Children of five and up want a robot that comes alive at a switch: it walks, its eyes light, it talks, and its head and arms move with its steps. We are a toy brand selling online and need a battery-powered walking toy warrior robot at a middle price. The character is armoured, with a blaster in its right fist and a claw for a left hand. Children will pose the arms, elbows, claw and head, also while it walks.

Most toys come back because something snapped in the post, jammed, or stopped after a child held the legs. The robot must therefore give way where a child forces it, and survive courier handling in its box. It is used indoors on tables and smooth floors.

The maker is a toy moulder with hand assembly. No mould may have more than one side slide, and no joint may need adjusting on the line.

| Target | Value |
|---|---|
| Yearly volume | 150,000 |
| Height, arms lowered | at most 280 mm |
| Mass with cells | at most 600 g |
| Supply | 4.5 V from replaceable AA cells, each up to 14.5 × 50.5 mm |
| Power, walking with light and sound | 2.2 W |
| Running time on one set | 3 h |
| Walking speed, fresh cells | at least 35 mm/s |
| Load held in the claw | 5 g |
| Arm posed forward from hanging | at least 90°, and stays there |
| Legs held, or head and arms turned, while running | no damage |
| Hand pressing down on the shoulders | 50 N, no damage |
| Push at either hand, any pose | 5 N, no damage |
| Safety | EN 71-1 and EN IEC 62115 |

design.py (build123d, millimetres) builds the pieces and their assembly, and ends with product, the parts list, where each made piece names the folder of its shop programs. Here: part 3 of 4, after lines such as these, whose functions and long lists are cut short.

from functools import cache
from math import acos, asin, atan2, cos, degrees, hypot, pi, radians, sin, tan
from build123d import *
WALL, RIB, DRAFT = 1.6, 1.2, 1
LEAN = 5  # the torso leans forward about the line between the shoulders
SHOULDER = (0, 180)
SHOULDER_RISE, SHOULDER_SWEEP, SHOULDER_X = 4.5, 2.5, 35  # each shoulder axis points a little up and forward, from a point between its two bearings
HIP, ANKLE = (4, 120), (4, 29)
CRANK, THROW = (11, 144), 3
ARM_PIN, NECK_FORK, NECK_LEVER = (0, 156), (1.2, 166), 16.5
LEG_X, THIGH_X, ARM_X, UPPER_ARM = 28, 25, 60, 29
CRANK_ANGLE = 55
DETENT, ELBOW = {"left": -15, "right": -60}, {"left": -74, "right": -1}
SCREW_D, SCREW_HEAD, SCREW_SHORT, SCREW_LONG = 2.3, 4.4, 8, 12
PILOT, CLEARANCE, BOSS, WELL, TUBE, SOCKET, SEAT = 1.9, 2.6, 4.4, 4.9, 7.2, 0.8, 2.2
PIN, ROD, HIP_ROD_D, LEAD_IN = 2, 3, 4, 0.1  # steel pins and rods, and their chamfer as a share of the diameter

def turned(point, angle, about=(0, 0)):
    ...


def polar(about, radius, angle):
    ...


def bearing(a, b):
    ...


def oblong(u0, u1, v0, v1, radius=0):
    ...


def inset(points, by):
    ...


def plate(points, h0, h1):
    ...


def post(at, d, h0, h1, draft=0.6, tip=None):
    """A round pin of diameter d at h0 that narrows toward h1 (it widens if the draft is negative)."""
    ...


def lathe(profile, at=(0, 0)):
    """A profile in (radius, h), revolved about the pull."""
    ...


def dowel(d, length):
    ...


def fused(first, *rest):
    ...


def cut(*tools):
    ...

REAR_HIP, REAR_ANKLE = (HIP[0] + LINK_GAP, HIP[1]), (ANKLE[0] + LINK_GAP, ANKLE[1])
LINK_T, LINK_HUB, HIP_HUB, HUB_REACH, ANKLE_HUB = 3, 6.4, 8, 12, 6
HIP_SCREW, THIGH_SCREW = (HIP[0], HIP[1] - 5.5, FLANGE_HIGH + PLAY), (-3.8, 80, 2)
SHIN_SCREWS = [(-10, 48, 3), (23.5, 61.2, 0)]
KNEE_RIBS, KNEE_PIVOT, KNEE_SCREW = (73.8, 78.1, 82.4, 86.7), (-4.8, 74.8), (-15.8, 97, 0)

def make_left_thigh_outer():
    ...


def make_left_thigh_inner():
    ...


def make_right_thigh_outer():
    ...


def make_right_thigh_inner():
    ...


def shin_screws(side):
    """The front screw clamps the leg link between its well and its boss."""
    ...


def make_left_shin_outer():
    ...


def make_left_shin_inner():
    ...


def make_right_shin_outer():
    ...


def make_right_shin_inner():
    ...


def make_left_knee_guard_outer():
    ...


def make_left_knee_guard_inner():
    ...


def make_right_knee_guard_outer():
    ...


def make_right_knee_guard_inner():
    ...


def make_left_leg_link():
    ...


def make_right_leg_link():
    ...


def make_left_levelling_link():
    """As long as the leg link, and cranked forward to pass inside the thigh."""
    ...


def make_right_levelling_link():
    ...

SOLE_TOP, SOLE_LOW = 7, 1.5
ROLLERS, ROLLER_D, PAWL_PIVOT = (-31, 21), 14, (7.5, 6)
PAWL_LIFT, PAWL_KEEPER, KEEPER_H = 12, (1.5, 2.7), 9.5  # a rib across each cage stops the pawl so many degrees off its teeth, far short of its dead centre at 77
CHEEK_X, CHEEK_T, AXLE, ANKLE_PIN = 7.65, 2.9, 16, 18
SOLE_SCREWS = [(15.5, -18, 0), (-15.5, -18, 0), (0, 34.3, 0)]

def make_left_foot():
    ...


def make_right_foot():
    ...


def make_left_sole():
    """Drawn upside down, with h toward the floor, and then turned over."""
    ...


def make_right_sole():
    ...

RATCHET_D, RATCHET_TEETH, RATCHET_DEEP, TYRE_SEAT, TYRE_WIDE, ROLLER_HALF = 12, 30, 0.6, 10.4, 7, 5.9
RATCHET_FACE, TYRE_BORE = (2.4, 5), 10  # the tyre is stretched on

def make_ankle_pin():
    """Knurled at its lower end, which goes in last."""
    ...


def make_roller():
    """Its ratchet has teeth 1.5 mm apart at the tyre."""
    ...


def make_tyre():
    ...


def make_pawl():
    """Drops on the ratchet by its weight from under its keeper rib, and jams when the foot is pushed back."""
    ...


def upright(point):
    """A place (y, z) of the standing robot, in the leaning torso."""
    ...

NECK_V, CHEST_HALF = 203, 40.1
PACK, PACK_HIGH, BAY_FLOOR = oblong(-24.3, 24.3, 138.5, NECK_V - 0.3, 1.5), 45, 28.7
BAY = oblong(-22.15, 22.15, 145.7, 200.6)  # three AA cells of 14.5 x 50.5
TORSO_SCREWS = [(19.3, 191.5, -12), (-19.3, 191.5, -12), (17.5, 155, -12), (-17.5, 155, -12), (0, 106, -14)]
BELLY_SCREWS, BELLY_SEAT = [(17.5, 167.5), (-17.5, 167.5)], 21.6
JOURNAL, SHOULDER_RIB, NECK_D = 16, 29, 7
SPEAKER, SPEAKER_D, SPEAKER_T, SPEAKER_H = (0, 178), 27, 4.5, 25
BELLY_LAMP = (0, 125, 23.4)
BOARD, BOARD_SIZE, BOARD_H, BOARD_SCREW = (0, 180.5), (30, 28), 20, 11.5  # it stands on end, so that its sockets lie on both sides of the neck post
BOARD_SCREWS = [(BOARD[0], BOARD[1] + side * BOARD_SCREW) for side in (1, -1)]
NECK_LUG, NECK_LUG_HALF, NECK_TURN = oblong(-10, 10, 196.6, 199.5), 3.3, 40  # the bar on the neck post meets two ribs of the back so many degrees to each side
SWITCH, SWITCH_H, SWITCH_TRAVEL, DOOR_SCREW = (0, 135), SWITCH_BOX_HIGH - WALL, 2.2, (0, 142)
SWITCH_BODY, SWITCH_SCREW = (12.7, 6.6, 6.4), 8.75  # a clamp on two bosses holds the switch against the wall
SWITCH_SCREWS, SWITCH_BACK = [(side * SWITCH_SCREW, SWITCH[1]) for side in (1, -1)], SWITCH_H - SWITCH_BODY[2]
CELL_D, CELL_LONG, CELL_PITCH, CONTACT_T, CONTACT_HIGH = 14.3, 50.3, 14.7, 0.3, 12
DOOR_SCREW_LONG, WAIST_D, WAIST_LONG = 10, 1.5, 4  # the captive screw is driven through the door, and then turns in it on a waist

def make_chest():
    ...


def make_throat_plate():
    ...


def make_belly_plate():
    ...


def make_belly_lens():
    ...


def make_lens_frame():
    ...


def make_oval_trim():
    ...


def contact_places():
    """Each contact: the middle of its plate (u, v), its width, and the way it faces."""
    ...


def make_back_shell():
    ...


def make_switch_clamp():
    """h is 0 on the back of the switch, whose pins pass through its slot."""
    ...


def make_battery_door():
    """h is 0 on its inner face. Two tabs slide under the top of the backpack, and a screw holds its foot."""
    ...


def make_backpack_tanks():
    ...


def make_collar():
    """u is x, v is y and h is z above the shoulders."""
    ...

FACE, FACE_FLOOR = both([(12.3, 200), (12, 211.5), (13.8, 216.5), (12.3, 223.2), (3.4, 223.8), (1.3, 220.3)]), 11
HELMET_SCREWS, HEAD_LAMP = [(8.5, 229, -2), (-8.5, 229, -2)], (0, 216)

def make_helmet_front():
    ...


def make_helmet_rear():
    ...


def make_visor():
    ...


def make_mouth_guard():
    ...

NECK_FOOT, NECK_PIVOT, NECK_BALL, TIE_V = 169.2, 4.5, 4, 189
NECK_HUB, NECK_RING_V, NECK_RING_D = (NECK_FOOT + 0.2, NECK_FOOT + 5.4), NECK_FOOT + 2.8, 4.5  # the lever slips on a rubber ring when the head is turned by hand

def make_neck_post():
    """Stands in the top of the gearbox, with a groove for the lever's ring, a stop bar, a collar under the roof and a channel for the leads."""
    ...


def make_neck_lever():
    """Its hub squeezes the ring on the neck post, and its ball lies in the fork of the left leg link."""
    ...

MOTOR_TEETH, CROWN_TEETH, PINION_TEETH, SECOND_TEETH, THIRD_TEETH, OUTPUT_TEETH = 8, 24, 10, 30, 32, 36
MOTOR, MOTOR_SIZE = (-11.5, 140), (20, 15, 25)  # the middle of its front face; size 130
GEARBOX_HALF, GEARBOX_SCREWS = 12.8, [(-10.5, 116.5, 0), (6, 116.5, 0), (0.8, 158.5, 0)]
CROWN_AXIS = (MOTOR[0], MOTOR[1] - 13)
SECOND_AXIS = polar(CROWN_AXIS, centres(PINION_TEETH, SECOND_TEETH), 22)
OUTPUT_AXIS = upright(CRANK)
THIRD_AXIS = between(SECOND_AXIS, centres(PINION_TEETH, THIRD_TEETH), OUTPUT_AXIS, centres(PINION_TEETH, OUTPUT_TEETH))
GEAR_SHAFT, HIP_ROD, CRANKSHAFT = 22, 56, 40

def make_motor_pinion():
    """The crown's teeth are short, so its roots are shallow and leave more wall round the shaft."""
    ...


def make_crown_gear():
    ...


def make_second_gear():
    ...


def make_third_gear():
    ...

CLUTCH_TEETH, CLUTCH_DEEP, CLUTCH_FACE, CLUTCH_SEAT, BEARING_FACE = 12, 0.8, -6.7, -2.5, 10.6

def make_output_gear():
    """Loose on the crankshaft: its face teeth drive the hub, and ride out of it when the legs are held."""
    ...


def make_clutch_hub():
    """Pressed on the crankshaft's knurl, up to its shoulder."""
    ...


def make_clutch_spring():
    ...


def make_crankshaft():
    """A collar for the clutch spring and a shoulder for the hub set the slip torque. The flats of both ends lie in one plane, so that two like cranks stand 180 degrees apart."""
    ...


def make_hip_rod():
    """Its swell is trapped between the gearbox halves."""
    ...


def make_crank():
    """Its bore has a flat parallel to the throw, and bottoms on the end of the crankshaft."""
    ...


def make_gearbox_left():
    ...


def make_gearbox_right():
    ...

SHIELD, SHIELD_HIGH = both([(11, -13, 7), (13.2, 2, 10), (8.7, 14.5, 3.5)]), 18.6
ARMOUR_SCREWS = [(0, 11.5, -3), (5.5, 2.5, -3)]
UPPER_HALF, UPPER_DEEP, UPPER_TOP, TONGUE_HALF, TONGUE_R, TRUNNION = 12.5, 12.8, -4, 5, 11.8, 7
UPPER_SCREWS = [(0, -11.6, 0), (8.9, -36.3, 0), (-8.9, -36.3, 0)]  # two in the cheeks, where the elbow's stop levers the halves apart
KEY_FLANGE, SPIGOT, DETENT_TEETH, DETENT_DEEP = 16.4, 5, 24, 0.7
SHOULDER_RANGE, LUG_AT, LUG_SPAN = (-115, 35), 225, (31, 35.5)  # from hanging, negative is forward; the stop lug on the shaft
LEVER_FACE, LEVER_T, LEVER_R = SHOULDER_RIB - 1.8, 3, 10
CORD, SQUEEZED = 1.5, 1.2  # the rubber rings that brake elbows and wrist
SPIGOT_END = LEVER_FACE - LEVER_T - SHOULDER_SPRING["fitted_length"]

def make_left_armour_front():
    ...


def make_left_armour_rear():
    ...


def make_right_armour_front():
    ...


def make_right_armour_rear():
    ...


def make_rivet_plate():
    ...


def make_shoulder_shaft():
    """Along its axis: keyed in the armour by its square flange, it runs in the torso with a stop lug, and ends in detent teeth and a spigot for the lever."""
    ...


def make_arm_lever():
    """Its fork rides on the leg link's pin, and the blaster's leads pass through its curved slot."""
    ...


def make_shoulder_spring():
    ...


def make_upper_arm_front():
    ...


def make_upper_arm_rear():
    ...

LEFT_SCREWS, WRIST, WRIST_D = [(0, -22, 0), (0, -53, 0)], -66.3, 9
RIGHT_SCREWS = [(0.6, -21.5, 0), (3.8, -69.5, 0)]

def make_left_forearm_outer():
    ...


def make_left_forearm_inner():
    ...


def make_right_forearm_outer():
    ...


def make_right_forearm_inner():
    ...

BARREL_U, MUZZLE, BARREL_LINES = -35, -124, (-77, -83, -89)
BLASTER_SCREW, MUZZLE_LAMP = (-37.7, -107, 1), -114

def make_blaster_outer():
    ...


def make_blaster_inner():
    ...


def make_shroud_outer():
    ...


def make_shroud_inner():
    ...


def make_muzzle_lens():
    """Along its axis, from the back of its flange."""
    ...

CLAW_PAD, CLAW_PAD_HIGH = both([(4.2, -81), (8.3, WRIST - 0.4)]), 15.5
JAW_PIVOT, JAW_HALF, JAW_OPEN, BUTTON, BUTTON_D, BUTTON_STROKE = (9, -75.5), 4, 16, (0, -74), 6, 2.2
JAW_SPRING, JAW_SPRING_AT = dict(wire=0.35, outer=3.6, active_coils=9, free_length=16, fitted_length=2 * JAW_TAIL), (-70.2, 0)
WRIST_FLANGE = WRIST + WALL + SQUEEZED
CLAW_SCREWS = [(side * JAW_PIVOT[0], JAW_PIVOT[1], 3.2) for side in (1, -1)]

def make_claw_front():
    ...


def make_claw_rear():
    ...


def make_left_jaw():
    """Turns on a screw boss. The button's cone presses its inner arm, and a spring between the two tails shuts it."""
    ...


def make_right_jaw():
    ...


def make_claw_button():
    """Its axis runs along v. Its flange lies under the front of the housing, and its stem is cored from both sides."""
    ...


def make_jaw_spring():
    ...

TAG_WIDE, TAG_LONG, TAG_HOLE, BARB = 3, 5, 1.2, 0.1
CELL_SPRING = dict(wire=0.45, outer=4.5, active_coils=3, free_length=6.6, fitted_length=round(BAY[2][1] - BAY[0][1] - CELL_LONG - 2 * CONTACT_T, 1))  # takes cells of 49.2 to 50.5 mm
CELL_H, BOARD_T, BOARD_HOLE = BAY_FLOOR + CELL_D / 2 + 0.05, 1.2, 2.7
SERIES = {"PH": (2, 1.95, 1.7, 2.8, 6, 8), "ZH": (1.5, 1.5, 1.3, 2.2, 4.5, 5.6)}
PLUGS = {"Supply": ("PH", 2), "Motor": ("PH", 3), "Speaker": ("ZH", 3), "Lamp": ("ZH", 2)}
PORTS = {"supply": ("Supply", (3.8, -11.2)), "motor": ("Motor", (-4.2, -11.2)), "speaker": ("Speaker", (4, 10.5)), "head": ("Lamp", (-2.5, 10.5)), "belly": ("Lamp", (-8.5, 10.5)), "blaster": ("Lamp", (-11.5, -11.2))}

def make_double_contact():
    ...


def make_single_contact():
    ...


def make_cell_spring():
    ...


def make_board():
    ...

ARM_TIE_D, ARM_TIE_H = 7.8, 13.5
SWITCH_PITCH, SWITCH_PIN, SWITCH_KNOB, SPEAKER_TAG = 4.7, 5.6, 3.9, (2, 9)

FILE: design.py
def screw(length, waist=0):
    neck = [(SCREW_D / 2, -waist), (WAIST_D / 2, -waist), (WAIST_D / 2, 0)] if waist else [(SCREW_D / 2, 0)]
    with BuildPart() as piece:
        add(lathe([(0, -length), (0.25, -length), (SCREW_D / 2, 0.8 * SCREW_D - length), *neck, (SCREW_HEAD / 2, 0), (SCREW_HEAD / 2, 1.1), (1.45, 1.9), (0, 1.9)]))
        cut(plate(oblong(-1.1, 1.1, -0.25, 0.25), 0.9, 2), plate(oblong(-0.25, 0.25, -1.1, 1.1), 0.9, 2))
    return piece.part


def make_screw():
    return screw(SCREW_SHORT)


def make_long_screw():
    return screw(SCREW_LONG)


def make_door_screw():
    return screw(DOOR_SCREW_LONG, WAIST_LONG)


def make_pin():
    return dowel(PIN, AXLE)


def make_gear_shaft():
    return dowel(PIN, GEAR_SHAFT)


def make_washer():
    with BuildPart() as washer:
        add(lathe(oblong(1.6, 3.5, 0, 0.5)))
    return washer.part


def o_ring(bore):
    with BuildPart() as ring:
        Torus((bore + CORD) / 2, CORD / 2)
    return ring.part


def make_elbow_ring():
    return o_ring(TRUNNION)


def make_wrist_ring():
    return o_ring(WRIST_D)


def make_neck_ring():
    return o_ring(NECK_RING_D)


def make_cell():
    r = CELL_D / 2
    with BuildPart() as cell:
        add(lathe([(0, 0), (r - 0.4, 0), (r, 0.5), (r, 48.6), (r - 0.4, 49.1), (2.55, 49.1), (2.55, CELL_LONG), (0, CELL_LONG)]))
    return cell.part


def make_led():
    with BuildPart() as led:
        add([lathe([(0, 0), (1.9, 0), (1.9, 1), (1.5, 1), (1.5, 5.16, 1.45), (0, 5.16)]), *[plate(oblong(u - 0.25, u + 0.25, -0.25, 0.25), -4, 0) for u in (-1.25, 1.25)]])
    return led.part


def make_motor():
    wide, thick, long = MOTOR_SIZE
    with BuildPart() as motor:
        with BuildSketch():
            Circle(wide / 2)
            Rectangle(wide + 1, thick, mode=Mode.INTERSECT)
        extrude(amount=-long)
        add([post((0, 0), 6, 0, 1.6, 0), post((0, 0), 10, -long, -long - 2, 0), *[plate(oblong(u - 0.8, u + 0.8, -6, -5.7), -long - 2, -long) for u in (-2.5, 2.5)]])
        cut(post((0, 0), PIN + 0.04, -long, 2, 0))
    return motor.part


def make_motor_shaft():
    with BuildPart() as shaft:
        add(post((0, 0), PIN, -MOTOR_SIZE[2], 9.5, 0))
    return shaft.part


def make_speaker():
    r = SPEAKER_D / 2
    with BuildPart() as speaker:
        add(lathe([(0, -1), (4, -1.2), (r - 1.5, -0.4), (r - 1.5, 0), (r, 0), (r, -2.2), (6.3, -2.8), (6.3, -SPEAKER_T), (0, -SPEAKER_T)]))
        add([post((side * SPEAKER_TAG[0], SPEAKER_TAG[1]), 2, -2, -3.2, 0) for side in (1, -1)])
    return speaker.part


def make_switch():
    (long, wide, deep), half = SWITCH_BODY, SWITCH_KNOB / 2 + 0.05
    with BuildPart() as switch:
        add([plate(oblong(-long / 2, long / 2, -wide / 2, wide / 2), -deep, 0), *[plate(oblong(k * SWITCH_PITCH - 0.4, k * SWITCH_PITCH + 0.4, -0.6, 0.6), -deep - SWITCH_PIN, -deep) for k in (-1, 0, 1)]])
        cut(plate(oblong(-3.55 - SWITCH_TRAVEL / 2, 3.55 + SWITCH_TRAVEL / 2, -2.55, 2.55), -3.05, -0.5), plate(oblong(-half - SWITCH_TRAVEL / 2, half + SWITCH_TRAVEL / 2, -half, half), -1, 1))
    return switch.part


def make_switch_knob():
    half = SWITCH_KNOB / 2
    with BuildPart() as knob:
        add([plate(oblong(-3.5, 3.5, -2.5, 2.5), -3, -0.55), plate(oblong(-half, half, -half, half), -0.55, 5)])
    return knob.part


def plug_room(kind, tight=0):
    """The outline of a socket's body, its height, and the plug that fills it, with a key in a slot of the front wall."""
    series, ways = PLUGS[kind]
    pitch, end, back, front, high, mated = SERIES[series]
    half = (ways - 1) * pitch / 2 + end
    body = oblong(-half, half, -back, front)
    return body, high, fused(plate(inset(body, 0.5 - tight), 1.2, high), plate(oblong(-0.5, 0.5, 0, front), 2.5, high), plate(body, high, mated))


def jst_socket(kind):
    body, high, plug = plug_room(kind)
    with BuildPart() as piece:
        add(plate(body, 0, high))
        cut(plug)
    return piece.part


def jst_plug(kind):
    with BuildPart() as piece:
        add(plug_room(kind, 0.02)[2])
    return piece.part


def make_supply_socket():
    return jst_socket("Supply")


def make_motor_socket():
    return jst_socket("Motor")


def make_speaker_socket():
    return jst_socket("Speaker")


def make_lamp_socket():
    return jst_socket("Lamp")


def make_supply_plug():
    return jst_plug("Supply")


def make_motor_plug():
    return jst_plug("Motor")


def make_speaker_plug():
    return jst_plug("Speaker")


def make_lamp_plug():
    return jst_plug("Lamp")


def cable_tie(d):
    """Drawn tight round a post of that diameter and two leads beside it."""
    r = d / 2
    with BuildPart() as tie:
        add([post((0, 0), d + 2, -1.25, 1.25, 0), plate(oblong(-1.9, 1.9, 0, r + 1.7, 0.8), -1.25, 1.25), plate(oblong(r + 0.3, r + 3.9, -2.2, 2.2), -2.2, 2.2)])
        cut(post((0, 0), d, -3, 3, 0), plate(oblong(-0.85, 0.85, 0, r + 0.85), -3, 3))
    return tie.part


def make_neck_tie():
    return cable_tie(NECK_D)


def make_arm_tie():
    return cable_tie(ARM_TIE_D)


# ---------------------------------------------------------------- Where the links stand
HANDS = {"left": 1, "right": -1}
SIDE, FRONT = Plane.YZ.location, Plane.XZ.location
OVER = Rot(0, 180, 0)

def hinged(at, angle):
    return Pos(0, *at) * Rot(angle, 0, 0) * Pos(0, -at[0], -at[1])


def socket(sign):
    """The frame of a shoulder, upright: its x runs along the canted axis."""
    return Pos(sign * SHOULDER_X, *SHOULDER) * Rot(LEAN, -sign * SHOULDER_RISE, -sign * SHOULDER_SWEEP) * Pos(-sign * SHOULDER_X, 0, 0) * Rot(-LEAN, 0, 0)


def crank_way(hand):
    return bearing(HIP, CRANK) - CRANK_ANGLE + 90 - 90 * HANDS[hand]


def hip_angle(hand):
    return bearing(HIP, polar(CRANK, THROW, crank_way(hand))) - bearing(HIP, CRANK)


def lever_angle(hand):
    """The lever's fork lies on the leg link's pin."""
    pin = (socket(HANDS[hand]).inverse() * Pos(HANDS[hand] * (THIGH_X + 2.3), *turned(ARM_PIN, hip_angle(hand), HIP))).position
    return bearing((0, 0), (pin.Y, pin.Z)) + 90


def neck_angle():
    """The neck's ball lies midway between the prongs of the left leg link."""
    off = lambda y: turned(turned((y, upright(NECK_FORK)[1]), LEAN, SHOULDER), -hip_angle("left"), HIP)[0] - NECK_FORK[0]
    return degrees(asin(off(0) / (off(0) - off(1)) / NECK_LEVER))


def meshed(driver, driver_axis, driver_teeth, axis, teeth):
    """The angle at which a gear's gaps meet the teeth of its driver."""
    way = bearing(driver_axis, axis)
    return way + 180 + 180 / teeth - (driver - way) * driver_teeth / teeth


CROWN_ANGLE = 90 + 180 / CROWN_TEETH
SECOND_ANGLE = meshed(CROWN_ANGLE, CROWN_AXIS, PINION_TEETH, SECOND_AXIS, SECOND_TEETH)
THIRD_ANGLE = meshed(SECOND_ANGLE, SECOND_AXIS, PINION_TEETH, THIRD_AXIS, THIRD_TEETH)
OUTPUT_ANGLE = meshed(THIRD_ANGLE, THIRD_AXIS, PINION_TEETH, OUTPUT_AXIS, OUTPUT_TEETH)

BODY = Pos(0, 0, -(HIP[1] - ANKLE[1]) * (1 - cos(radians(hip_angle("left")))))
TORSO = BODY * hinged(SHOULDER, LEAN)
CHEST, DRIVE = TORSO * FRONT, TORSO * SIDE
HEAD = TORSO * Rot(0, 0, neck_angle()) * FRONT
MOTOR_SEAT = TORSO * Pos(0, *MOTOR) * Rot(180, 0, 0)
LEG, THIGHS, SHINS, LEVELLER, FEET, LEVER, SHAFT, ARM, FOREARM = ({} for _ in range(9))
for hand, sign in HANDS.items():
    outward = SIDE if sign > 0 else SIDE * OVER
    LEG[hand] = BODY * hinged(HIP, hip_angle(hand))
    THIGHS[hand], SHINS[hand] = (LEG[hand] * Pos(sign * x, 0, 0) * SIDE for x in (THIGH_X, LEG_X))
    LEVELLER[hand] = BODY * hinged(REAR_HIP, hip_angle(hand)) * Pos(sign * THIGH_X, 0, 0) * SIDE
    ankle = turned(ANKLE, hip_angle(hand), HIP)
    FEET[hand] = BODY * Pos(sign * LEG_X, ankle[0] - ANKLE[0], ankle[1] - ANKLE[1] + SOLE_TOP)
    LEVER[hand] = BODY * socket(sign) * Rot(lever_angle(hand), 0, 0) * outward
    raised = BODY * socket(sign) * Rot(lever_angle(hand) + DETENT[hand], 0, 0)
    SHAFT[hand], ARM[hand] = raised * outward * Rot(0, 0, 0 if sign > 0 else 90), raised * Pos(sign * ARM_X, 0, 0) * FRONT
    FOREARM[hand] = raised * Pos(sign * ARM_X, 0, -UPPER_ARM) * Rot(ELBOW[hand], 0, 0) * SIDE
CLAW_SEAT = FOREARM["left"] * SIDE.inverse() * FRONT
CAGES = [(hand, FEET[hand] * Pos(0, v, 0) * SIDE) for hand in HANDS for v in ROLLERS]


def on_axis(at, angle=0):
    return DRIVE * Pos(*at) * Rot(0, 0, angle)


def seated(frame, side, *screws):
    """Screws in their wells, with the heads toward that side."""
    return [frame * Pos(u, v, side * (meet + SEAT)) * (Pos() if side > 0 else OVER) for u, v, meet in screws]


def contact_seat(k):
    """Each contact lies against an end of the bay."""
    u, v, _, way = contact_places()[k]
    return CHEST * Plane((u, v, -BAY_FLOOR), x_dir=(way, 0, 0), z_dir=(0, way, 0)).location


def cell_seat(k):
    way = -1 if k == 1 else 1
    end = BAY[2][1] - CONTACT_T if way > 0 else BAY[0][1] + CONTACT_T
    return CHEST * Plane(((k - 1) * CELL_PITCH, end - way * CELL_LONG, -CELL_H), x_dir=(1, 0, 0), z_dir=(0, way, 0)).location


SCREWS = {
    "torso": seated(CHEST, -1, *TORSO_SCREWS),
    "belly": [CHEST * Pos(*at, BELLY_SEAT) * OVER for at in BELLY_SCREWS],
    "board": [CHEST * Pos(*at, BOARD_T - BOARD_H) for at in BOARD_SCREWS],
    "switch": [CHEST * Pos(*at, WALL - SWITCH_BACK) for at in SWITCH_SCREWS],
    "gearbox": seated(DRIVE, 1, *GEARBOX_SCREWS),
    "helmet": seated(HEAD, -1, *HELMET_SCREWS),
    "claw": seated(CLAW_SEAT, -1, *CLAW_SCREWS),
    "blaster": seated(FOREARM["right"], 1, BLASTER_SCREW),
}
for hand, sign in HANDS.items():
    SCREWS |= {
        f"{hand} sole": seated(FEET[hand], -1, *SOLE_SCREWS),
        f"{hand} thigh": seated(THIGHS[hand], sign, HIP_SCREW, THIGH_SCREW),
        f"{hand} calf": seated(SHINS[hand], -sign, SHIN_SCREWS[1]),
        f"{hand} knee": seated(SHINS[hand], -sign, KNEE_SCREW),
        f"{hand} forearm": seated(FOREARM[hand], -sign, *(LEFT_SCREWS if sign > 0 else RIGHT_SCREWS)),
        f"{hand} upper arm": seated(ARM[hand], -1, *UPPER_SCREWS),
        f"{hand} armour": seated(ARM[hand], -1, *[(sign * u, v, meet) for u, v, meet in ARMOUR_SCREWS]),
        f"{hand} spigot": [SHAFT[hand] * Pos(0, 0, SPIGOT_END - 0.5) * OVER],
    }
LAMPS = [HEAD * Pos(*HEAD_LAMP, FACE_FLOOR - WALL - 1), CHEST * Plane(BELLY_LAMP, x_dir=(0, 0, 1), z_dir=(0, 1, 0)).location,
         FOREARM["right"] * Plane((BARREL_U, MUZZLE_LAMP + 1, 0), x_dir=(1, 0, 0), z_dir=(0, -1, 0)).location]
SWITCH_SEAT, BOARD_SEAT = CHEST * Pos(*SWITCH, -SWITCH_H) * OVER, CHEST * Pos(*BOARD, -BOARD_H) * Rot(0, 0, -90)
PORT_SEAT = {name: BOARD_SEAT * Pos(*at, BOARD_T) for name, (_, at) in PORTS.items()}
ARM_TIE = CHEST * Pos(*TORSO_SCREWS[1][:2], -ARM_TIE_H) * Rot(0, 0, 180)  # round the back shell's upper right screw well


if __name__ == "__main__":
    pin, short_screw, long_screw, cell, led = make_pin(), make_screw(), make_long_screw(), make_cell(), make_led()
    roller, tyre, pawl, crank, gear_shaft, hip_rod = make_roller(), make_tyre(), make_pawl(), make_crank(), make_gear_shaft(), make_hip_rod()
    shaft, lever, spring, washer, rivets = make_shoulder_shaft(), make_arm_lever(), make_shoulder_spring(), make_washer(), make_rivet_plate()
    arm_front, arm_rear, double_contact, ankle_pin = make_upper_arm_front(), make_upper_arm_rear(), make_double_contact(), make_ankle_pin()
    elbow_ring, single_contact, cell_spring = make_elbow_ring(), make_single_contact(), make_cell_spring()
    lamp_socket, lamp_plug, lamp_ports = make_lamp_socket(), make_lamp_plug(), [PORT_SEAT[name] for name in ("head", "belly", "blaster")]
    assembly = Compound(children=[
        CHEST * make_back_shell(),  # Back shell-1
        CHEST * make_chest(),  # Chest-1
        CHEST * make_belly_plate(),  # Belly plate-1
        CHEST * make_throat_plate(),  # Throat plate-1
        CHEST * make_belly_lens(),  # Belly lens-1
        CHEST * make_lens_frame(),  # Lens frame-1
        CHEST * make_oval_trim(),  # Oval trim-1
        TORSO * Pos(0, 0, NECK_V) * Rot(-DRAFT, 0, 0) * make_collar(),  # Collar-1
        CHEST * Pos(0, 0, WALL - PACK_HIGH) * OVER * make_battery_door(),  # Battery door-1
        CHEST * Pos(0, 0, -PACK_HIGH) * OVER * make_backpack_tanks(),  # Backpack tanks-1
        *[contact_seat(k) * double_contact for k in (0, 3)],  # Double contact
        *[contact_seat(k) * single_contact for k in (1, 2)],  # Single contact
        *[cell_seat(k) * Pos(0, 0, -CELL_SPRING["fitted_length"]) * cell_spring for k in range(3)],  # Cell spring
        CHEST * Pos(*DOOR_SCREW, -PACK_HIGH) * OVER * make_door_screw(),  # Door screw-1
        *[cell_seat(k) * cell for k in range(3)],  # Cell
        BOARD_SEAT * make_board(),  # Board-1
        PORT_SEAT["supply"] * make_supply_socket(),  # Supply socket-1
        PORT_SEAT["motor"] * make_motor_socket(),  # Motor socket-1
        PORT_SEAT["speaker"] * make_speaker_socket(),  # Speaker socket-1
        *[place * lamp_socket for place in lamp_ports],  # Lamp socket
        PORT_SEAT["supply"] * make_supply_plug(),  # Supply plug-1
        PORT_SEAT["motor"] * make_motor_plug(),  # Motor plug-1
        PORT_SEAT["speaker"] * make_speaker_plug(),  # Speaker plug-1
        *[place * lamp_plug for place in lamp_ports],  # Lamp plug
        CHEST * Pos(*SWITCH, -SWITCH_BACK) * make_switch_clamp(),  # Switch clamp-1
        SWITCH_SEAT * make_switch(),  # Switch-1
        SWITCH_SEAT * Pos(SWITCH_TRAVEL / 2, 0, 0) * make_switch_knob(),  # Switch knob-1
        CHEST * Pos(*SPEAKER, SPEAKER_H) * make_speaker(),  # Speaker-1
        *[place * led for place in LAMPS],  # LED
        DRIVE * make_gearbox_left(),  # Gearbox left-1
        DRIVE * make_gearbox_right(),  # Gearbox right-1
        MOTOR_SEAT * make_motor(),  # Motor-1
        MOTOR_SEAT * make_motor_shaft(),  # Motor shaft-1
        MOTOR_SEAT * Pos(0, 0, 5) * make_motor_pinion(),  # Motor pinion-1
        on_axis(CROWN_AXIS, CROWN_ANGLE) * make_crown_gear(),  # Crown gear-1
        on_axis(SECOND_AXIS, SECOND_ANGLE) * make_second_gear(),  # Second gear-1
        on_axis(THIRD_AXIS, THIRD_ANGLE) * make_third_gear(),  # Third gear-1
        *[on_axis(at) * Pos(0, 0, -GEAR_SHAFT / 2) * gear_shaft for at in (CROWN_AXIS, SECOND_AXIS, THIRD_AXIS)],  # Gear shaft
        on_axis(OUTPUT_AXIS, OUTPUT_ANGLE) * make_output_gear(),  # Output gear-1
        on_axis(OUTPUT_AXIS, OUTPUT_ANGLE) * make_clutch_hub(),  # Clutch hub-1
        on_axis(OUTPUT_AXIS) * Pos(0, 0, CLUTCH_SEAT) * make_clutch_spring(),  # Clutch spring-1
        on_axis(OUTPUT_AXIS, crank_way("left") - LEAN) * make_crankshaft(),  # Crankshaft-1
        on_axis(OUTPUT_AXIS, crank_way("left") - LEAN) * crank,  # Crank-1
        on_axis(OUTPUT_AXIS, crank_way("left") - LEAN) * OVER * crank,  # Crank-2
        *[on_axis(upright(at)) * hip_rod for at in (HIP, REAR_HIP)],  # Hip rod
        HEAD * make_neck_post(),  # Neck post-1
        HEAD * make_neck_lever(),  # Neck lever-1
        HEAD * Pos(0, NECK_RING_V) * Rot(90, 0, 0) * make_neck_ring(),  # Neck ring-1
        HEAD * Pos(0, TIE_V) * Rot(-90, 0, 0) * make_neck_tie(),  # Neck cable tie-1
        ARM_TIE * make_arm_tie(),  # Arm cable tie-1
        HEAD * make_helmet_front(),  # Helmet front-1
        HEAD * make_helmet_rear(),  # Helmet rear-1
        HEAD * make_visor(),  # Visor-1
        HEAD * make_mouth_guard(),  # Mouth guard-1
        THIGHS["left"] * make_left_leg_link(),  # Left leg link-1
        THIGHS["right"] * make_right_leg_link(),  # Right leg link-1
        LEVELLER["left"] * make_left_levelling_link(),  # Left levelling link-1
        LEVELLER["right"] * make_right_levelling_link(),  # Right levelling link-1
        THIGHS["left"] * make_left_thigh_outer(),  # Left thigh outer-1
        THIGHS["left"] * make_left_thigh_inner(),  # Left thigh inner-1
        THIGHS["right"] * make_right_thigh_outer(),  # Right thigh outer-1
        THIGHS["right"] * make_right_thigh_inner(),  # Right thigh inner-1
        SHINS["left"] * make_left_shin_outer(),  # Left shin outer-1
        SHINS["left"] * make_left_shin_inner(),  # Left shin inner-1
        SHINS["right"] * make_right_shin_outer(),  # Right shin outer-1
        SHINS["right"] * make_right_shin_inner(),  # Right shin inner-1
        SHINS["left"] * make_left_knee_guard_outer(),  # Left knee guard outer-1
        SHINS["left"] * make_left_knee_guard_inner(),  # Left knee guard inner-1
        SHINS["right"] * make_right_knee_guard_outer(),  # Right knee guard outer-1
        SHINS["right"] * make_right_knee_guard_inner(),  # Right knee guard inner-1
        FEET["left"] * make_left_foot(),  # Left foot-1
        FEET["right"] * make_right_foot(),  # Right foot-1
        FEET["left"] * make_left_sole(),  # Left sole-1
        FEET["right"] * make_right_sole(),  # Right sole-1
        *[FEET[hand] * Pos(-sign * 0.5, y, z - SOLE_TOP) * Rot(0, sign * 90, 0) * Pos(0, 0, -ANKLE_PIN / 2) * ankle_pin for hand, sign in HANDS.items() for y, z in (ANKLE, REAR_ANKLE)],  # Ankle pin
        *[cage * roller for _, cage in CAGES],  # Roller
        *[cage * Pos(0, 0, RATCHET_FACE[0] - TYRE_WIDE - 0.6) * tyre for _, cage in CAGES],  # Tyre
        *[cage * Pos(0, 0, -AXLE / 2) * pin for _, cage in CAGES],  # Roller axle
        *[cage * Pos(*PAWL_PIVOT) * pawl for _, cage in CAGES],  # Pawl
        *[cage * Pos(*PAWL_PIVOT, -AXLE / 2) * pin for _, cage in CAGES],  # Pawl pin
        *[LEVER[hand] * lever for hand in HANDS],  # Arm lever
        *[SHAFT[hand] * shaft for hand in HANDS],  # Shoulder shaft
        *[SHAFT[hand] * Pos(0, 0, SPIGOT_END) * spring for hand in HANDS],  # Shoulder spring
        *[SHAFT[hand] * Pos(0, 0, SPIGOT_END - 0.5) * washer for hand in HANDS],  # Washer
        ARM["left"] * make_left_armour_front(),  # Left armour front-1
        ARM["left"] * make_left_armour_rear(),  # Left armour rear-1
        ARM["right"] * make_right_armour_front(),  # Right armour front-1
        ARM["right"] * make_right_armour_rear(),  # Right armour rear-1
        *[ARM[hand] * Pos(0, 0, SHIELD_HIGH + 0.3) * rivets for hand in HANDS],  # Rivet plate
        *[ARM[hand] * arm_front for hand in HANDS],  # Upper arm front
        *[ARM[hand] * arm_rear for hand in HANDS],  # Upper arm rear
        *[FOREARM[hand] * Pos(0, 0, side * (TONGUE_HALF + SQUEEZED / 2)) * elbow_ring for hand in HANDS for side in (1, -1)],  # Elbow ring
        CLAW_SEAT * Pos(0, WRIST_FLANGE - SQUEEZED / 2) * Rot(90, 0, 0) * make_wrist_ring(),  # Wrist ring-1
        FOREARM["left"] * make_left_forearm_outer(),  # Left forearm outer-1
        FOREARM["left"] * make_left_forearm_inner(),  # Left forearm inner-1
        FOREARM["right"] * make_right_forearm_outer(),  # Right forearm outer-1
        FOREARM["right"] * make_right_forearm_inner(),  # Right forearm inner-1
        FOREARM["right"] * make_blaster_outer(),  # Blaster outer-1
        FOREARM["right"] * make_blaster_inner(),  # Blaster inner-1
        FOREARM["right"] * make_shroud_outer(),  # Shroud outer-1
        FOREARM["right"] * make_shroud_inner(),  # Shroud inner-1
        FOREARM["right"] * Pos(BARREL_U, MUZZLE + 2.85) * Rot(90, 0, 0) * make_muzzle_lens(),  # Muzzle lens-1
        CLAW_SEAT * make_claw_front(),  # Claw front-1
        CLAW_SEAT * make_claw_rear(),  # Claw rear-1
        CLAW_SEAT * make_left_jaw(),  # Left jaw-1
        CLAW_SEAT * make_right_jaw(),  # Right jaw-1
        CLAW_SEAT * Pos(*BUTTON) * Rot(90, 0, 0) * make_claw_button(),  # Claw button-1
        CLAW_SEAT * Pos(-JAW_SPRING["fitted_length"] / 2, *JAW_SPRING_AT) * Rot(0, 90, 0) * make_jaw_spring(),  # Jaw spring-1
        *[place * short_screw for places in SCREWS.values() for place in places],  # Screw
        *[seated(SHINS[hand], -sign, shin_screws("inner")[0])[0] * long_screw for hand, sign in HANDS.items()],  # Shin screw
    ])


    # ---- product
    def spot(frame, *at):
        return [round(c, 3) for c in (frame * Pos(*at)).position]

    def toward(frame, *way):
        return [round(c, 5) for c in (frame * Pos(*way)).position - frame.position]

    def copies(name, *numbers):
        return [f"{name}-{k}" for k in numbers]

    def first(*names):
        return [f"{name}-1" for name in names]

    def put(what, frame=Pos(), way=(0, 0, 1), travel=40):
        return {"put": [what] if isinstance(what, str) else what, "from": toward(frame, *way), "travel": travel}

    def group(name, base, *steps):
        return {"group": name, "steps": [{"put": [base] if isinstance(base, str) else base}, *steps]}

    def hinge(name, on, moves, at, axis=(1, 0, 0), **more):
        return {"name": name, "type": "hinge", "on": on, "moves": moves, "at": at, "axis": list(axis), **more}

    def lead(finish, d, *stretches):
        """A wire along stretches of (body, frame, points in that frame)."""
        points = [(body, Vector(spot(frame, *p))) for body, frame, *run in stretches for p in run]
        ways = [sum(((b[1] - a[1]).normalized() for a, b in zip(near, near[1:])), Vector()).normalized() for near in (points[max(k - 1, 0):k + 2] for k in range(len(points)))]
        return {"d": d, "finish": finish, "through": [[body, list(p), [round(c, 3) for c in way]] for (body, p), way in zip(points, ways)]}

    def from_plug(name, side):
        """Out of the first pin of a plug (side 1) or its last."""
        series, ways = PLUGS[PORTS[name][0]]
        pitch, *_, mated = SERIES[series]
        return "torso", PORT_SEAT[name], *[(side * (ways - 1) * pitch / 2, 0, mated + more) for more in (0, 1.2)]

    numbers = iter(range(1, 100))
    screws = {name: [f"Screw-{next(numbers)}" for _ in places] for name, places in SCREWS.items()}
    UP, DOWN = (0, 0, 1), (0, 0, -1)
    BLUE, LAVENDER, BLACK, GREY, SILVER, RED, NATURAL = "#2424c8 plastic", "#9a9cec plastic", "#1b1b1d plastic", "#85868a plastic", "#d2d3d6 paint", "#8c0a14 plastic", "#ece9dd plastic"
    MOULDED = {
        ("ABS", BLUE): ["Back shell", "Chest", "Battery door", *[f"{hand} {name}" for hand in ("Left", "Right") for name in ("shin outer", "shin inner", "armour front", "armour rear")]],
        ("ABS", LAVENDER): ["Belly plate", "Helmet front", "Helmet rear", *[f"{hand} knee guard {side}" for hand in ("Left", "Right") for side in ("outer", "inner")]],
        ("ABS", BLACK): ["Collar", "Backpack tanks", "Upper arm front", "Upper arm rear", "Blaster outer", "Blaster inner", *[f"{hand} {name}" for hand in ("Left", "Right") for name in ("thigh outer", "thigh inner", "sole", "leg link", "levelling link")]],
        ("ABS", GREY): ["Claw front", "Claw rear", "Left jaw", "Right jaw"],
        ("ABS", SILVER): ["Throat plate", "Lens frame", "Oval trim", "Mouth guard", "Rivet plate", "Neck post", "Shroud outer", "Shroud inner", *[f"{hand} {name}" for hand in ("Left", "Right") for name in ("foot", "forearm outer", "forearm inner")]],
        ("ABS", NATURAL): ["Gearbox left", "Gearbox right", "Switch clamp"],
        ("PS", RED): ["Belly lens", "Visor", "Muzzle lens"],
        ("acetal (POM)", NATURAL): ["Motor pinion", "Crown gear", "Second gear", "Third gear", "Output gear", "Clutch hub", "Crank", "Neck lever", "Shoulder shaft", "Arm lever", "Roller", "Pawl"],
        ("acetal (POM)", BLACK): ["Claw button"],
        ("rubber NR", "black rubber"): ["Tyre"],
    }
    OTHERS = {
        ("steel DC01", "nickel"): ["Double contact", "Single contact"],
        ("spring steel", "nickel"): ["Cell spring"],
        ("spring steel", "steel"): ["Clutch spring", "Shoulder spring", "Jaw spring"],
        ("cold-heading steel C10C", "steel"): ["Crankshaft", "Hip rod", "Ankle pin"],
        ("FR4", "green plastic"): ["Board"],
    }
    pieces = {name: {"folder": name.lower().replace(" ", "_"), "material": material, "finish": finish} for (material, finish), names in (MOULDED | OTHERS).items() for name in names}
    MOTOR_NAME, SWITCH_NAME = "DC motor size 130 with knurled shaft, 4.5 V 1.5 W, 7000 rpm at 1 mN m", "slide switch SS-12D10, 125 V 2 A"
    pieces |= {
        "Screw": {"bought": f"TAPPING {SCREW_D}x{SCREW_SHORT}"},
        "Shin screw": {"bought": f"TAPPING {SCREW_D}x{SCREW_LONG}"},
        **{name: {"bought": f"ISO2338 {PIN}x{AXLE}"} for name in ("Roller axle", "Pawl pin")},
        "Gear shaft": {"bought": f"ISO2338 {PIN}x{GEAR_SHAFT}"},
        "Washer": {"bought": "ISO7089 M3"},
        "Door screw": {"bought": f"captive thread-forming screw {SCREW_D} x {DOOR_SCREW_LONG}, pan head, with a waist of {WAIST_D} x {WAIST_LONG}", "material": "steel", "finish": "zinc steel", "grams": 0.35,
                       "threads": [{"male": True, "d": SCREW_D, "pitch": -0.8, "from": [0, 0, -WAIST_LONG], "to": [0, 0, -DOOR_SCREW_LONG]}]},
        **{f"{kind} {half}": {"bought": f"JST {series} {ways}-way {what}, {2 if series == 'PH' else 1} A", "material": "PA6", "finish": NATURAL, "grams": 0.1}
           for kind, (series, ways) in PLUGS.items() for half, what in (("socket", "keyed header"), ("plug", "keyed plug with crimp contacts"))},
        **{name: {"bought": "cable tie 2.5 x 100, cut short", "material": "PA6", "finish": NATURAL, "grams": 0.15} for name in ("Neck cable tie", "Arm cable tie")},
        "Elbow ring": {"bought": f"ORING {TRUNNION}x{CORD}"},
        "Wrist ring": {"bought": f"ORING {WRIST_D}x{CORD}"},
        "Neck ring": {"bought": f"ORING {NECK_RING_D}x{CORD}"},
        "Cell": {"bought": "CELL AA"},
        "LED": {"bought": "LED 3", "finish": "red plastic"},
        "Motor": {"bought": MOTOR_NAME, "material": "steel", "finish": "zinc steel", "grams": 16},
        "Motor shaft": {"bought": MOTOR_NAME, "material": "steel", "finish": "steel", "grams": 0.85},
        "Switch": {"bought": SWITCH_NAME, "material": "steel", "finish": "zinc steel", "grams": 1.2},
        "Switch knob": {"bought": SWITCH_NAME, "material": "PA6", "finish": BLACK, "grams": 0.2},
        "Speaker": {"bought": "speaker 27 mm, 8 ohm 0.25 W", "material": "steel", "finish": BLACK, "grams": 5},
    }

    LEANING = toward(TORSO, *UP)
    bodies = {
        "torso": [],
        "rotor": first("Motor shaft", "Motor pinion"),
        "crown gear": first("Crown gear"),
        "second gear": first("Second gear"),
        "third gear": first("Third gear"),
        "crank": [*first("Crankshaft", "Output gear", "Clutch hub", "Clutch spring"), *copies("Crank", 1, 2)],  # the output gear is loose on the shaft, and slips on the hub at 0.1 N m
        "neck lever": first("Neck lever"),
        "head": [*first("Neck post", "Neck ring", "Helmet front", "Helmet rear", "Visor", "Mouth guard", "LED", "Neck cable tie"), *screws["helmet"]],
        "claw": [*first("Claw front", "Claw rear", "Jaw spring", "Wrist ring"), *screws["claw"]],
        "left jaw": first("Left jaw"),
        "right jaw": first("Right jaw"),
        "claw button": first("Claw button"),
        "switch knob": first("Switch knob"),
    }
    joins = [[f"{a}-1", f"{b}-1", "glue"] for a, b in (
        ("Throat plate", "Chest"), ("Speaker", "Chest"), ("Belly lens", "Belly plate"), ("Lens frame", "Belly plate"), ("Oval trim", "Belly plate"), ("Collar", "Back shell"),
        ("Backpack tanks", "Battery door"), ("Visor", "Helmet front"), ("Mouth guard", "Helmet front"), ("LED", "Helmet front"), ("Shroud outer", "Blaster outer"), ("Shroud inner", "Blaster inner"))]
    joins += [["LED-2", "Belly plate-1", "glue"], ["LED-3", "Blaster outer-1", "glue"], ["Motor pinion-1", "Motor shaft-1", "press"]]
    contacts, sprung = [*copies("Double contact", 1, 2), *copies("Single contact", 1, 2)], ["Single contact-2", "Double contact-1", "Double contact-2"]
    joins += [[name, "Back shell-1", "press"] for name in contacts]
    joins += [[f"Cell spring-{k}", name, "solder"] for k, name in enumerate(sprung, 1)]
    joins += [["Neck cable tie-1", "Neck post-1", "tie"], ["Arm cable tie-1", "Back shell-1", "tie"]]
    joins += [[name, "Crankshaft-1", "press"] for name in (*copies("Crank", 1, 2), "Clutch hub-1")]
    sockets = [*first("Supply socket", "Motor socket", "Speaker socket"), *copies("Lamp socket", 1, 2, 3)]
    joins += [join for name in sockets for join in ([name, "Board-1", "solder"], [name.replace("socket", "plug"), name, "press"])]

    NECK_SWING, ARM_SWING, HIP_SWING = 20, 12, degrees(asin(THROW / hypot(CRANK[0] - HIP[0], CRANK[1] - HIP[1])))
    head_range = [way * NECK_TURN - neck_angle() for way in (-1, 1)]
    joints = [
        hinge("crank", "torso", "crank", spot(BODY, 0, *CRANK)),
        hinge("third gear", "torso", "third gear", spot(DRIVE, *THIRD_AXIS)),
        hinge("second gear", "torso", "second gear", spot(DRIVE, *SECOND_AXIS)),
        hinge("crown gear", "torso", "crown gear", spot(DRIVE, *CROWN_AXIS)),
        hinge("rotor", "torso", "rotor", spot(MOTOR_SEAT, 0, 0, 0), LEANING),
        hinge("neck", "torso", "neck lever", spot(TORSO, 0, 0, NECK_RING_V), LEANING, range=[way * NECK_SWING - neck_angle() for way in (-1, 1)]),
        hinge("head", "neck lever", "head", spot(TORSO, 0, 0, NECK_RING_V), LEANING, range=head_range, holds_by=first("Neck ring", "Neck lever")),
        {"name": "switch", "type": "slide", "on": "torso", "moves": "switch knob", "at": spot(SWITCH_SEAT, 0, 0, 0), "axis": [1, 0, 0], "range": [0, SWITCH_TRAVEL], "holds_by": first("Switch knob", "Switch")},
    ]
    followers = [{"joint": "neck", "between": first("Neck lever", "Left leg link"), "pushed": True}]
    loops, wheels = [], []
    stops = [{"joint": "head", "at": end, "between": first("Neck post", "Back shell")} for end in head_range]  # the bar meets the torso, so both ends shift with the neck's swing
    springs = [{"copy": "Jaw spring-1", **{end: [f"{hand} jaw", spot(CLAW_SEAT, sign * JAW_SPRING["fitted_length"] / 2, *JAW_SPRING_AT)] for end, (hand, sign) in zip(("to", "from"), HANDS.items())}}]
    for n, (hand, sign) in enumerate(HANDS.items(), 1):
        Hand = hand.title()
        bodies |= {
            f"{hand} leg": [*first(f"{Hand} leg link", *[f"{Hand} {name} {side}" for name in ("thigh", "shin", "knee guard") for side in ("outer", "inner")]), f"Shin screw-{n}", *[s for name in ("thigh", "calf", "knee") for s in screws[f"{hand} {name}"]]],
            f"{hand} levelling link": first(f"{Hand} levelling link"),
            f"{hand} foot": [*first(f"{Hand} foot", f"{Hand} sole"), *[c for name in ("Ankle pin", "Roller axle", "Pawl pin") for c in copies(name, 2 * n - 1, 2 * n)], *screws[f"{hand} sole"]],
            f"{hand} lever": [f"Arm lever-{n}"],
            f"{hand} upper arm": [*first(f"{Hand} armour front", f"{Hand} armour rear"), *[f"{name}-{n}" for name in ("Shoulder shaft", "Shoulder spring", "Washer", "Rivet plate", "Upper arm front", "Upper arm rear")],
                                  *[s for name in ("upper arm", "armour", "spigot") for s in screws[f"{hand} {name}"]]],
            f"{hand} forearm": [*first(f"{Hand} forearm outer", f"{Hand} forearm inner"), *copies("Elbow ring", 2 * n - 1, 2 * n), *screws[f"{hand} forearm"]],
        }
        joins += [[f"Rivet plate-{n}", f"{Hand} armour front-1", "glue"], *[[f"{Hand} knee guard {side}-1", f"{Hand} shin {side}-1", "glue"] for side in ("outer", "inner")]]
        joins += [[name, f"{Hand} foot-1", "press"] for name in copies("Ankle pin", 2 * n - 1, 2 * n)]
        posed, bent = sorted(sign * (limit - DETENT[hand] - lever_angle(hand)) for limit in SHOULDER_RANGE), [-90 - ELBOW[hand], -ELBOW[hand]]
        canted = toward(socket(sign), 1, 0, 0)
        joints += [
            hinge(f"{hand} hip", "torso", f"{hand} leg", spot(BODY, sign * THIGH_X, *HIP)),
            hinge(f"{hand} rear hip", "torso", f"{hand} levelling link", spot(BODY, sign * THIGH_X, *REAR_HIP)),
            hinge(f"{hand} ankle", f"{hand} leg", f"{hand} foot", spot(LEG[hand], sign * LEG_X, *ANKLE)),
            hinge(f"{hand} arm swing", "torso", f"{hand} lever", spot(LEVER[hand], 0, 0, LEVER_FACE), canted, range=[way * ARM_SWING - lever_angle(hand) for way in (-1, 1)]),
            hinge(f"{hand} shoulder", f"{hand} lever", f"{hand} upper arm", spot(LEVER[hand], 0, 0, LEVER_FACE), [sign * c for c in canted], type="turn-slide", range={"turn": posed, "slide": [0, DETENT_DEEP]}, holds_by=[f"Arm lever-{n}", f"Shoulder shaft-{n}"]),
            hinge(f"{hand} elbow", f"{hand} upper arm", f"{hand} forearm", spot(FOREARM[hand], 0, 0, 0), canted, range=bent, holds_by=[f"Elbow ring-{2 * n}", f"Upper arm front-{n}"]),
        ]
        loops += [
            {"between": [f"{hand} leg", "crank"], "type": "slot", "at": spot(BODY, sign * (THIGH_X - LINK_T / 2), *polar(CRANK, THROW, crank_way(hand))), "axis": [1, 0, 0], "along": toward(LEG[hand], 0, *polar((0, 0), 1, bearing(HIP, CRANK)))},
            {"between": [f"{hand} levelling link", f"{hand} foot"], "at": spot(FEET[hand], 0, REAR_ANKLE[0], REAR_ANKLE[1] - SOLE_TOP), "axis": [1, 0, 0]},
        ]
        stops += [{"joint": f"{hand} shoulder.turn", "at": end, "between": [f"Shoulder shaft-{n}", "Back shell-1"]} for end in posed]  # the lug meets the torso, so both ends shift with the arm swing
        stops += [{"joint": f"{hand} elbow", "at": end, "between": [f"{Hand} forearm outer-1", f"Upper arm {side}-{n}"]} for end, side in zip(bent, ("front", "rear"))]
        followers += [{"joint": f"{hand} arm swing", "between": [f"Arm lever-{n}", f"{Hand} leg link-1"], "pushed": True}]  # the pin also slides a little through the canted fork
        followers += [{"joint": f"{hand} jaw", "between": first(f"{Hand} jaw", "Claw button"), "toward": -1}, {"joint": f"{hand} shoulder.slide", "between": [f"Shoulder shaft-{n}", f"Arm lever-{n}"], "toward": -1}]
        springs += [{"copy": f"Shoulder spring-{n}", "from": [f"{hand} upper arm", spot(SHAFT[hand], 0, 0, SPIGOT_END)], "to": [f"{hand} lever", spot(LEVER[hand], 0, 0, LEVER_FACE - LEVER_T)]}]
    for n, (hand, cage) in enumerate(CAGES, 1):
        name = f"{hand} {'toe' if n % 2 else 'heel'}"
        bodies |= {f"{name} roller": [f"Roller-{n}", f"Tyre-{n}"], f"{name} pawl": [f"Pawl-{n}"]}
        joins += [[f"Tyre-{n}", f"Roller-{n}", "press"]]
        joints += [hinge(f"{name} roller", f"{hand} foot", f"{name} roller", spot(cage, 0, 0, 0)), hinge(f"{name} pawl", f"{hand} foot", f"{name} pawl", spot(cage, *PAWL_PIVOT), range=[-PAWL_LIFT, 1])]
        stops += [{"joint": f"{name} pawl", "at": -PAWL_LIFT, "between": [f"Pawl-{n}", f"{hand.title()} foot-1"]}]
        followers += [{"joint": f"{name} pawl", "between": [f"Pawl-{n}", f"Roller-{n}"], "toward": 1}]
        wheels += [[f"{name} roller", f"Tyre-{n}"]]
    bodies["right forearm"] += [*first("Blaster outer", "Blaster inner", "Shroud outer", "Shroud inner", "Muzzle lens"), "LED-3", *screws["blaster"]]

    joints += [
        hinge("wrist", "left forearm", "claw", spot(CLAW_SEAT, 0, WRIST, 0), toward(CLAW_SEAT, 0, 1, 0), holds_by=first("Wrist ring", "Left forearm outer")),
        {"name": "claw button", "type": "slide", "on": "claw", "moves": "claw button", "at": spot(CLAW_SEAT, *BUTTON, CLAW_PAD_HIGH), "axis": toward(CLAW_SEAT, *DOWN), "range": [0, BUTTON_STROKE], "holds_by": "hand"},
        *[hinge(f"{hand} jaw", "claw", f"{hand} jaw", spot(CLAW_SEAT, sign * JAW_PIVOT[0], JAW_PIVOT[1], 0), toward(CLAW_SEAT, 0, 0, sign), range=[0, JAW_OPEN]) for hand, sign in HANDS.items()],
    ]
    stops += [{"joint": "claw button", "at": end, "between": first("Claw button", name)} for end, name in ((0, "Claw front"), (BUTTON_STROKE, "Claw rear"))]
    couples = [
        {"follows": "third gear", "drive": "crank", "ratio": -OUTPUT_TEETH / PINION_TEETH, "between": first("Third gear", "Output gear")},
        {"follows": "second gear", "drive": "third gear", "ratio": -THIRD_TEETH / PINION_TEETH, "between": first("Second gear", "Third gear")},
        {"follows": "crown gear", "drive": "second gear", "ratio": -SECOND_TEETH / PINION_TEETH, "between": first("Crown gear", "Second gear")},
        {"follows": "rotor", "drive": "crown gear", "ratio": -CROWN_TEETH / MOTOR_TEETH, "between": first("Motor pinion", "Crown gear")},
    ]

    ARM_LAID = 30
    order = [  # each unit is wired before it is closed, and reaches the board by its plug; the blaster's leads are threaded through the shoulder before their contacts go into theirs
        group("motor", first("Motor", "Motor shaft"), put("Motor pinion-1", MOTOR_SEAT)),
        group("clutch", "Crankshaft-1", *[put(name, DRIVE, DOWN) for name in first("Clutch spring", "Output gear", "Clutch hub")]),
        group("face", "Helmet front-1", put("LED-1", HEAD, DOWN), put("Visor-1", HEAD), put("Mouth guard-1", HEAD)),
        group("head", "Neck post-1", {"put": ["Neck ring-1"], "in_place": "opened"}, put("Neck lever-1", TORSO, DOWN), {"put": ["Neck cable tie-1"], "in_place": "tied"},
              put("Helmet rear-1", HEAD, DOWN), put("@face", HEAD), put(screws["helmet"], HEAD, DOWN)),
        group("jaws", "Left jaw-1", put("Jaw spring-1", CLAW_SEAT, (-1, 0, 0)), put("Right jaw-1", CLAW_SEAT, (-1, 0, 0))),
        group("claw", "Claw front-1", put("Claw button-1", CLAW_SEAT, DOWN), put("@jaws", CLAW_SEAT, DOWN), put("Claw rear-1", CLAW_SEAT, DOWN), put(screws["claw"], CLAW_SEAT, DOWN),
              {"put": ["Wrist ring-1"], "in_place": "opened"}),  # the rubber ring is stretched over the flange
        group("blaster", "Blaster outer-1", *[put(what, FOREARM["right"]) for what in (["LED-3", "Muzzle lens-1"], "Blaster inner-1", screws["blaster"])], put("Shroud outer-1", FOREARM["right"], DOWN), put("Shroud inner-1", FOREARM["right"])),
    ]
    for n, (hand, sign) in enumerate(HANDS.items(), 1):
        Hand, pair, inward, outward = hand.title(), (2 * n - 1, 2 * n), (DRIVE, (0, 0, -sign)), (DRIVE, (0, 0, sign))
        arm_side = (FOREARM[hand], (0, 0, -sign))
        order += [group(f"roller {k}", f"Roller-{k}", put(f"Tyre-{k}", DRIVE, DOWN), put(f"Roller axle-{k}", DRIVE)) for k in pair]
        order += [group(f"pawl {k}", f"Pawl-{k}", put(f"Pawl pin-{k}", DRIVE)) for k in pair]
        order += [
            group(f"{hand} leg", f"{Hand} foot-1", *[put(f"@{name} {k}", way=DOWN) for name in ("pawl", "roller") for k in pair], put(f"{Hand} sole-1", way=DOWN), put(screws[f"{hand} sole"], way=DOWN),
                  put(f"{Hand} levelling link-1", LEG[hand]), put(f"{Hand} leg link-1", LEG[hand]), put(copies("Ankle pin", *pair), *inward),
                  put(f"{Hand} thigh inner-1", *inward), put(f"{Hand} thigh outer-1", *outward), put(screws[f"{hand} thigh"], *outward),
                  put(f"{Hand} shin outer-1", *outward), put(f"{Hand} shin inner-1", *inward), put([f"Shin screw-{n}", *screws[f"{hand} calf"]], *inward),
                  put(f"{Hand} knee guard outer-1", *outward), put(f"{Hand} knee guard inner-1", *inward), put(screws[f"{hand} knee"], *inward)),
            group(f"{hand} forearm", f"{Hand} forearm outer-1", put("@claw" if sign > 0 else "@blaster", *arm_side), put(f"{Hand} forearm inner-1", *arm_side), put(screws[f"{hand} forearm"], *arm_side),
                  put(f"Elbow ring-{pair[0]}", FOREARM[hand]), put(f"Elbow ring-{pair[1]}", FOREARM[hand], DOWN)),
            group(f"{hand} detent", f"Shoulder shaft-{n}", *[put(f"{name}-{n}", *arm_side) for name in ("Arm lever", "Shoulder spring", "Washer")], put(screws[f"{hand} spigot"], *arm_side)),
            group(f"{hand} arm", f"@{hand} forearm", put(f"Upper arm front-{n}", FOREARM[hand], (-1, 0, 0)) | {"turn": {"at": spot(FOREARM[hand], 0, 0, 0), "axis": toward(FOREARM[hand], *UP), "angle": ELBOW[hand]}}, put(f"Upper arm rear-{n}", ARM[hand], DOWN), put(screws[f"{hand} upper arm"], ARM[hand], DOWN),
                  put(f"{Hand} armour front-1", ARM[hand]), put(f"@{hand} detent", ARM[hand], DOWN), put(f"{Hand} armour rear-1", ARM[hand], DOWN), put(screws[f"{hand} armour"], ARM[hand], DOWN), put(f"Rivet plate-{n}", ARM[hand])),
        ]
    order += [
        *[group(f"contact {k}", name, put(f"Cell spring-{k}", cell_seat(k - 1))) for k, name in enumerate(sprung, 1)],
        group("board", "Board-1", put(sockets, CHEST)),
        group("belly", "Belly plate-1", put("Belly lens-1", CHEST, DOWN), put("LED-2", CHEST, DOWN), put("Lens frame-1", CHEST), put("Oval trim-1", CHEST)),
        group("front", "Chest-1", put("Throat plate-1", CHEST, DOWN), put("@belly", CHEST, DOWN), put(screws["belly"], CHEST, DOWN), put("Speaker-1", CHEST, DOWN)),
        group("door", "Battery door-1", put("Backpack tanks-1", CHEST, DOWN)),
        group("drive", "Gearbox right-1", put(copies("Gear shaft", 1, 2, 3), DRIVE), put(copies("Hip rod", 1, 2), DRIVE),
              *[put(name, DRIVE) for name in ("@motor", "@clutch", "Third gear-1", "Crown gear-1", "Second gear-1", "Gearbox left-1", screws["gearbox"], "Crank-1")], put("Crank-2", DRIVE, DOWN),
              put("@head", TORSO), *[put(f"@{hand} leg", DRIVE, (0, 0, sign), 60) for hand, sign in HANDS.items()]),
        {"put": ["Back shell-1"]},  # it lies open in a nest that also bears the limbs, and all else is laid into its cradle and half bores from above
        put("Single contact-1", CHEST, DOWN),
        *[put(f"@contact {k}", CHEST, DOWN) for k in (1, 2, 3)],
        put(first("Switch", "Switch knob"), CHEST, travel=50),
        *[put(what, CHEST, travel=50) for what in ("Switch clamp-1", screws["switch"], "@board", screws["board"], "Supply plug-1")],
        put("@drive", CHEST, travel=80),
        *[{"put": [f"@{hand} arm"], "turn": {"at": spot(BODY, 0, *turned(ARM_PIN, hip_angle(hand), HIP)), "axis": [1, 0, 0], "angle": ARM_LAID},  # the fork goes on its pin, and the shaft is tipped back into its half bores
           "path": [toward(Rot(ARM_LAID + lever_angle(hand), 0, 0), 0, 0, 5), toward(CHEST, 0, 0, 60)]} for hand in HANDS],
        {"put": ["Arm cable tie-1"], "in_place": "tied"},
        put([*first("Motor plug", "Speaker plug"), *copies("Lamp plug", 1, 2, 3)], CHEST, travel=50),
        put("@front", CHEST, travel=70),
        put(screws["torso"], CHEST, DOWN),
        put("Collar-1", TORSO, travel=60),
        put(copies("Cell", 1, 2, 3), CHEST, DOWN),
        {"put": ["@door"], "path": [toward(CHEST, 0, -1.8, 0), toward(CHEST, 0, 0, -30)]},
        put("Door screw-1", CHEST, DOWN),
    ]

    # Electrics: one rail of 4.5 V from three AA cells in series, 0.5 A running and 1 A at the start. Each pair of leads ends in a keyed plug on the board: JST PH (2 A) for the supply and the motor, ZH (1 A) for the rest.
    #   Upper single contact (plus) > slide switch (the only stop) > board, through a Schottky diode and a resettable fuse of 1.1 A; board > lower single contact: 1.1 mm leads.
    #   Motor: from the fused rail, with a 100 nF suppressor and a freewheel diode on the board, 1.1 mm leads through the top of the gearbox.
    #   Speaker: a transistor on the speech chip's output and 8.2 ohms in series, 0.8 mm leads.
    #   Head, belly and blaster LEDs: 10 mA each from the chip's outputs, 0.8 mm leads through the neck post, down the belly and through the right arm.
    #   The head's leads are tied to the neck post; the blaster's are tied to a screw well of the back, and have 15 mm of slack in the chest and in the forearm.
    #   The speaker's and the belly's leads are 100 mm long and more, so that the front lies beside the back while they are plugged in.
    tag_h, pin_h, terminal_h = TAG_LONG - 1.5 - BAY_FLOOR, SWITCH_BODY[2] + SWITCH_PIN - SWITCH_H, 5.85 - 11.5
    into_plug = lambda name, side: (*from_plug(name, side)[:2], *from_plug(name, side)[:1:-1])
    cables = [
        lead("red plastic", 1.1, ("torso", CHEST, (CELL_PITCH, BAY[2][1] - CONTACT_T, tag_h), (13.5, 197, -24.8), (8, 189, -24.5), (4.8, 172, -24.5), (3.5, 160, -24.5), (0, 146, -24.3), (0, 138, -25), (0, SWITCH[1], pin_h))),
        lead("red plastic", 1.1, ("torso", CHEST, (SWITCH_PITCH, SWITCH[1], pin_h), (SWITCH_PITCH, 138, -25), (4.5, 143, -22.3), (-1.5, 153, -22.5), (-3.2, 160, -20), (-6, 165.5, -12), (-10, 170.5, -7.3), (-11.2, 174, -7.6)), into_plug("supply", 1)),
        lead("black plastic", 1.1, ("torso", CHEST, (-CELL_PITCH, BAY[0][1] + CONTACT_T, tag_h), (-11, 148, -24.5), (-5.5, 149, -23.8), (-4, 155, -23.5), (-5, 161, -20), (-8, 165.5, -12), (-12, 170, -7), (-12.4, 175, -6.2)), into_plug("supply", -1)),
    ]
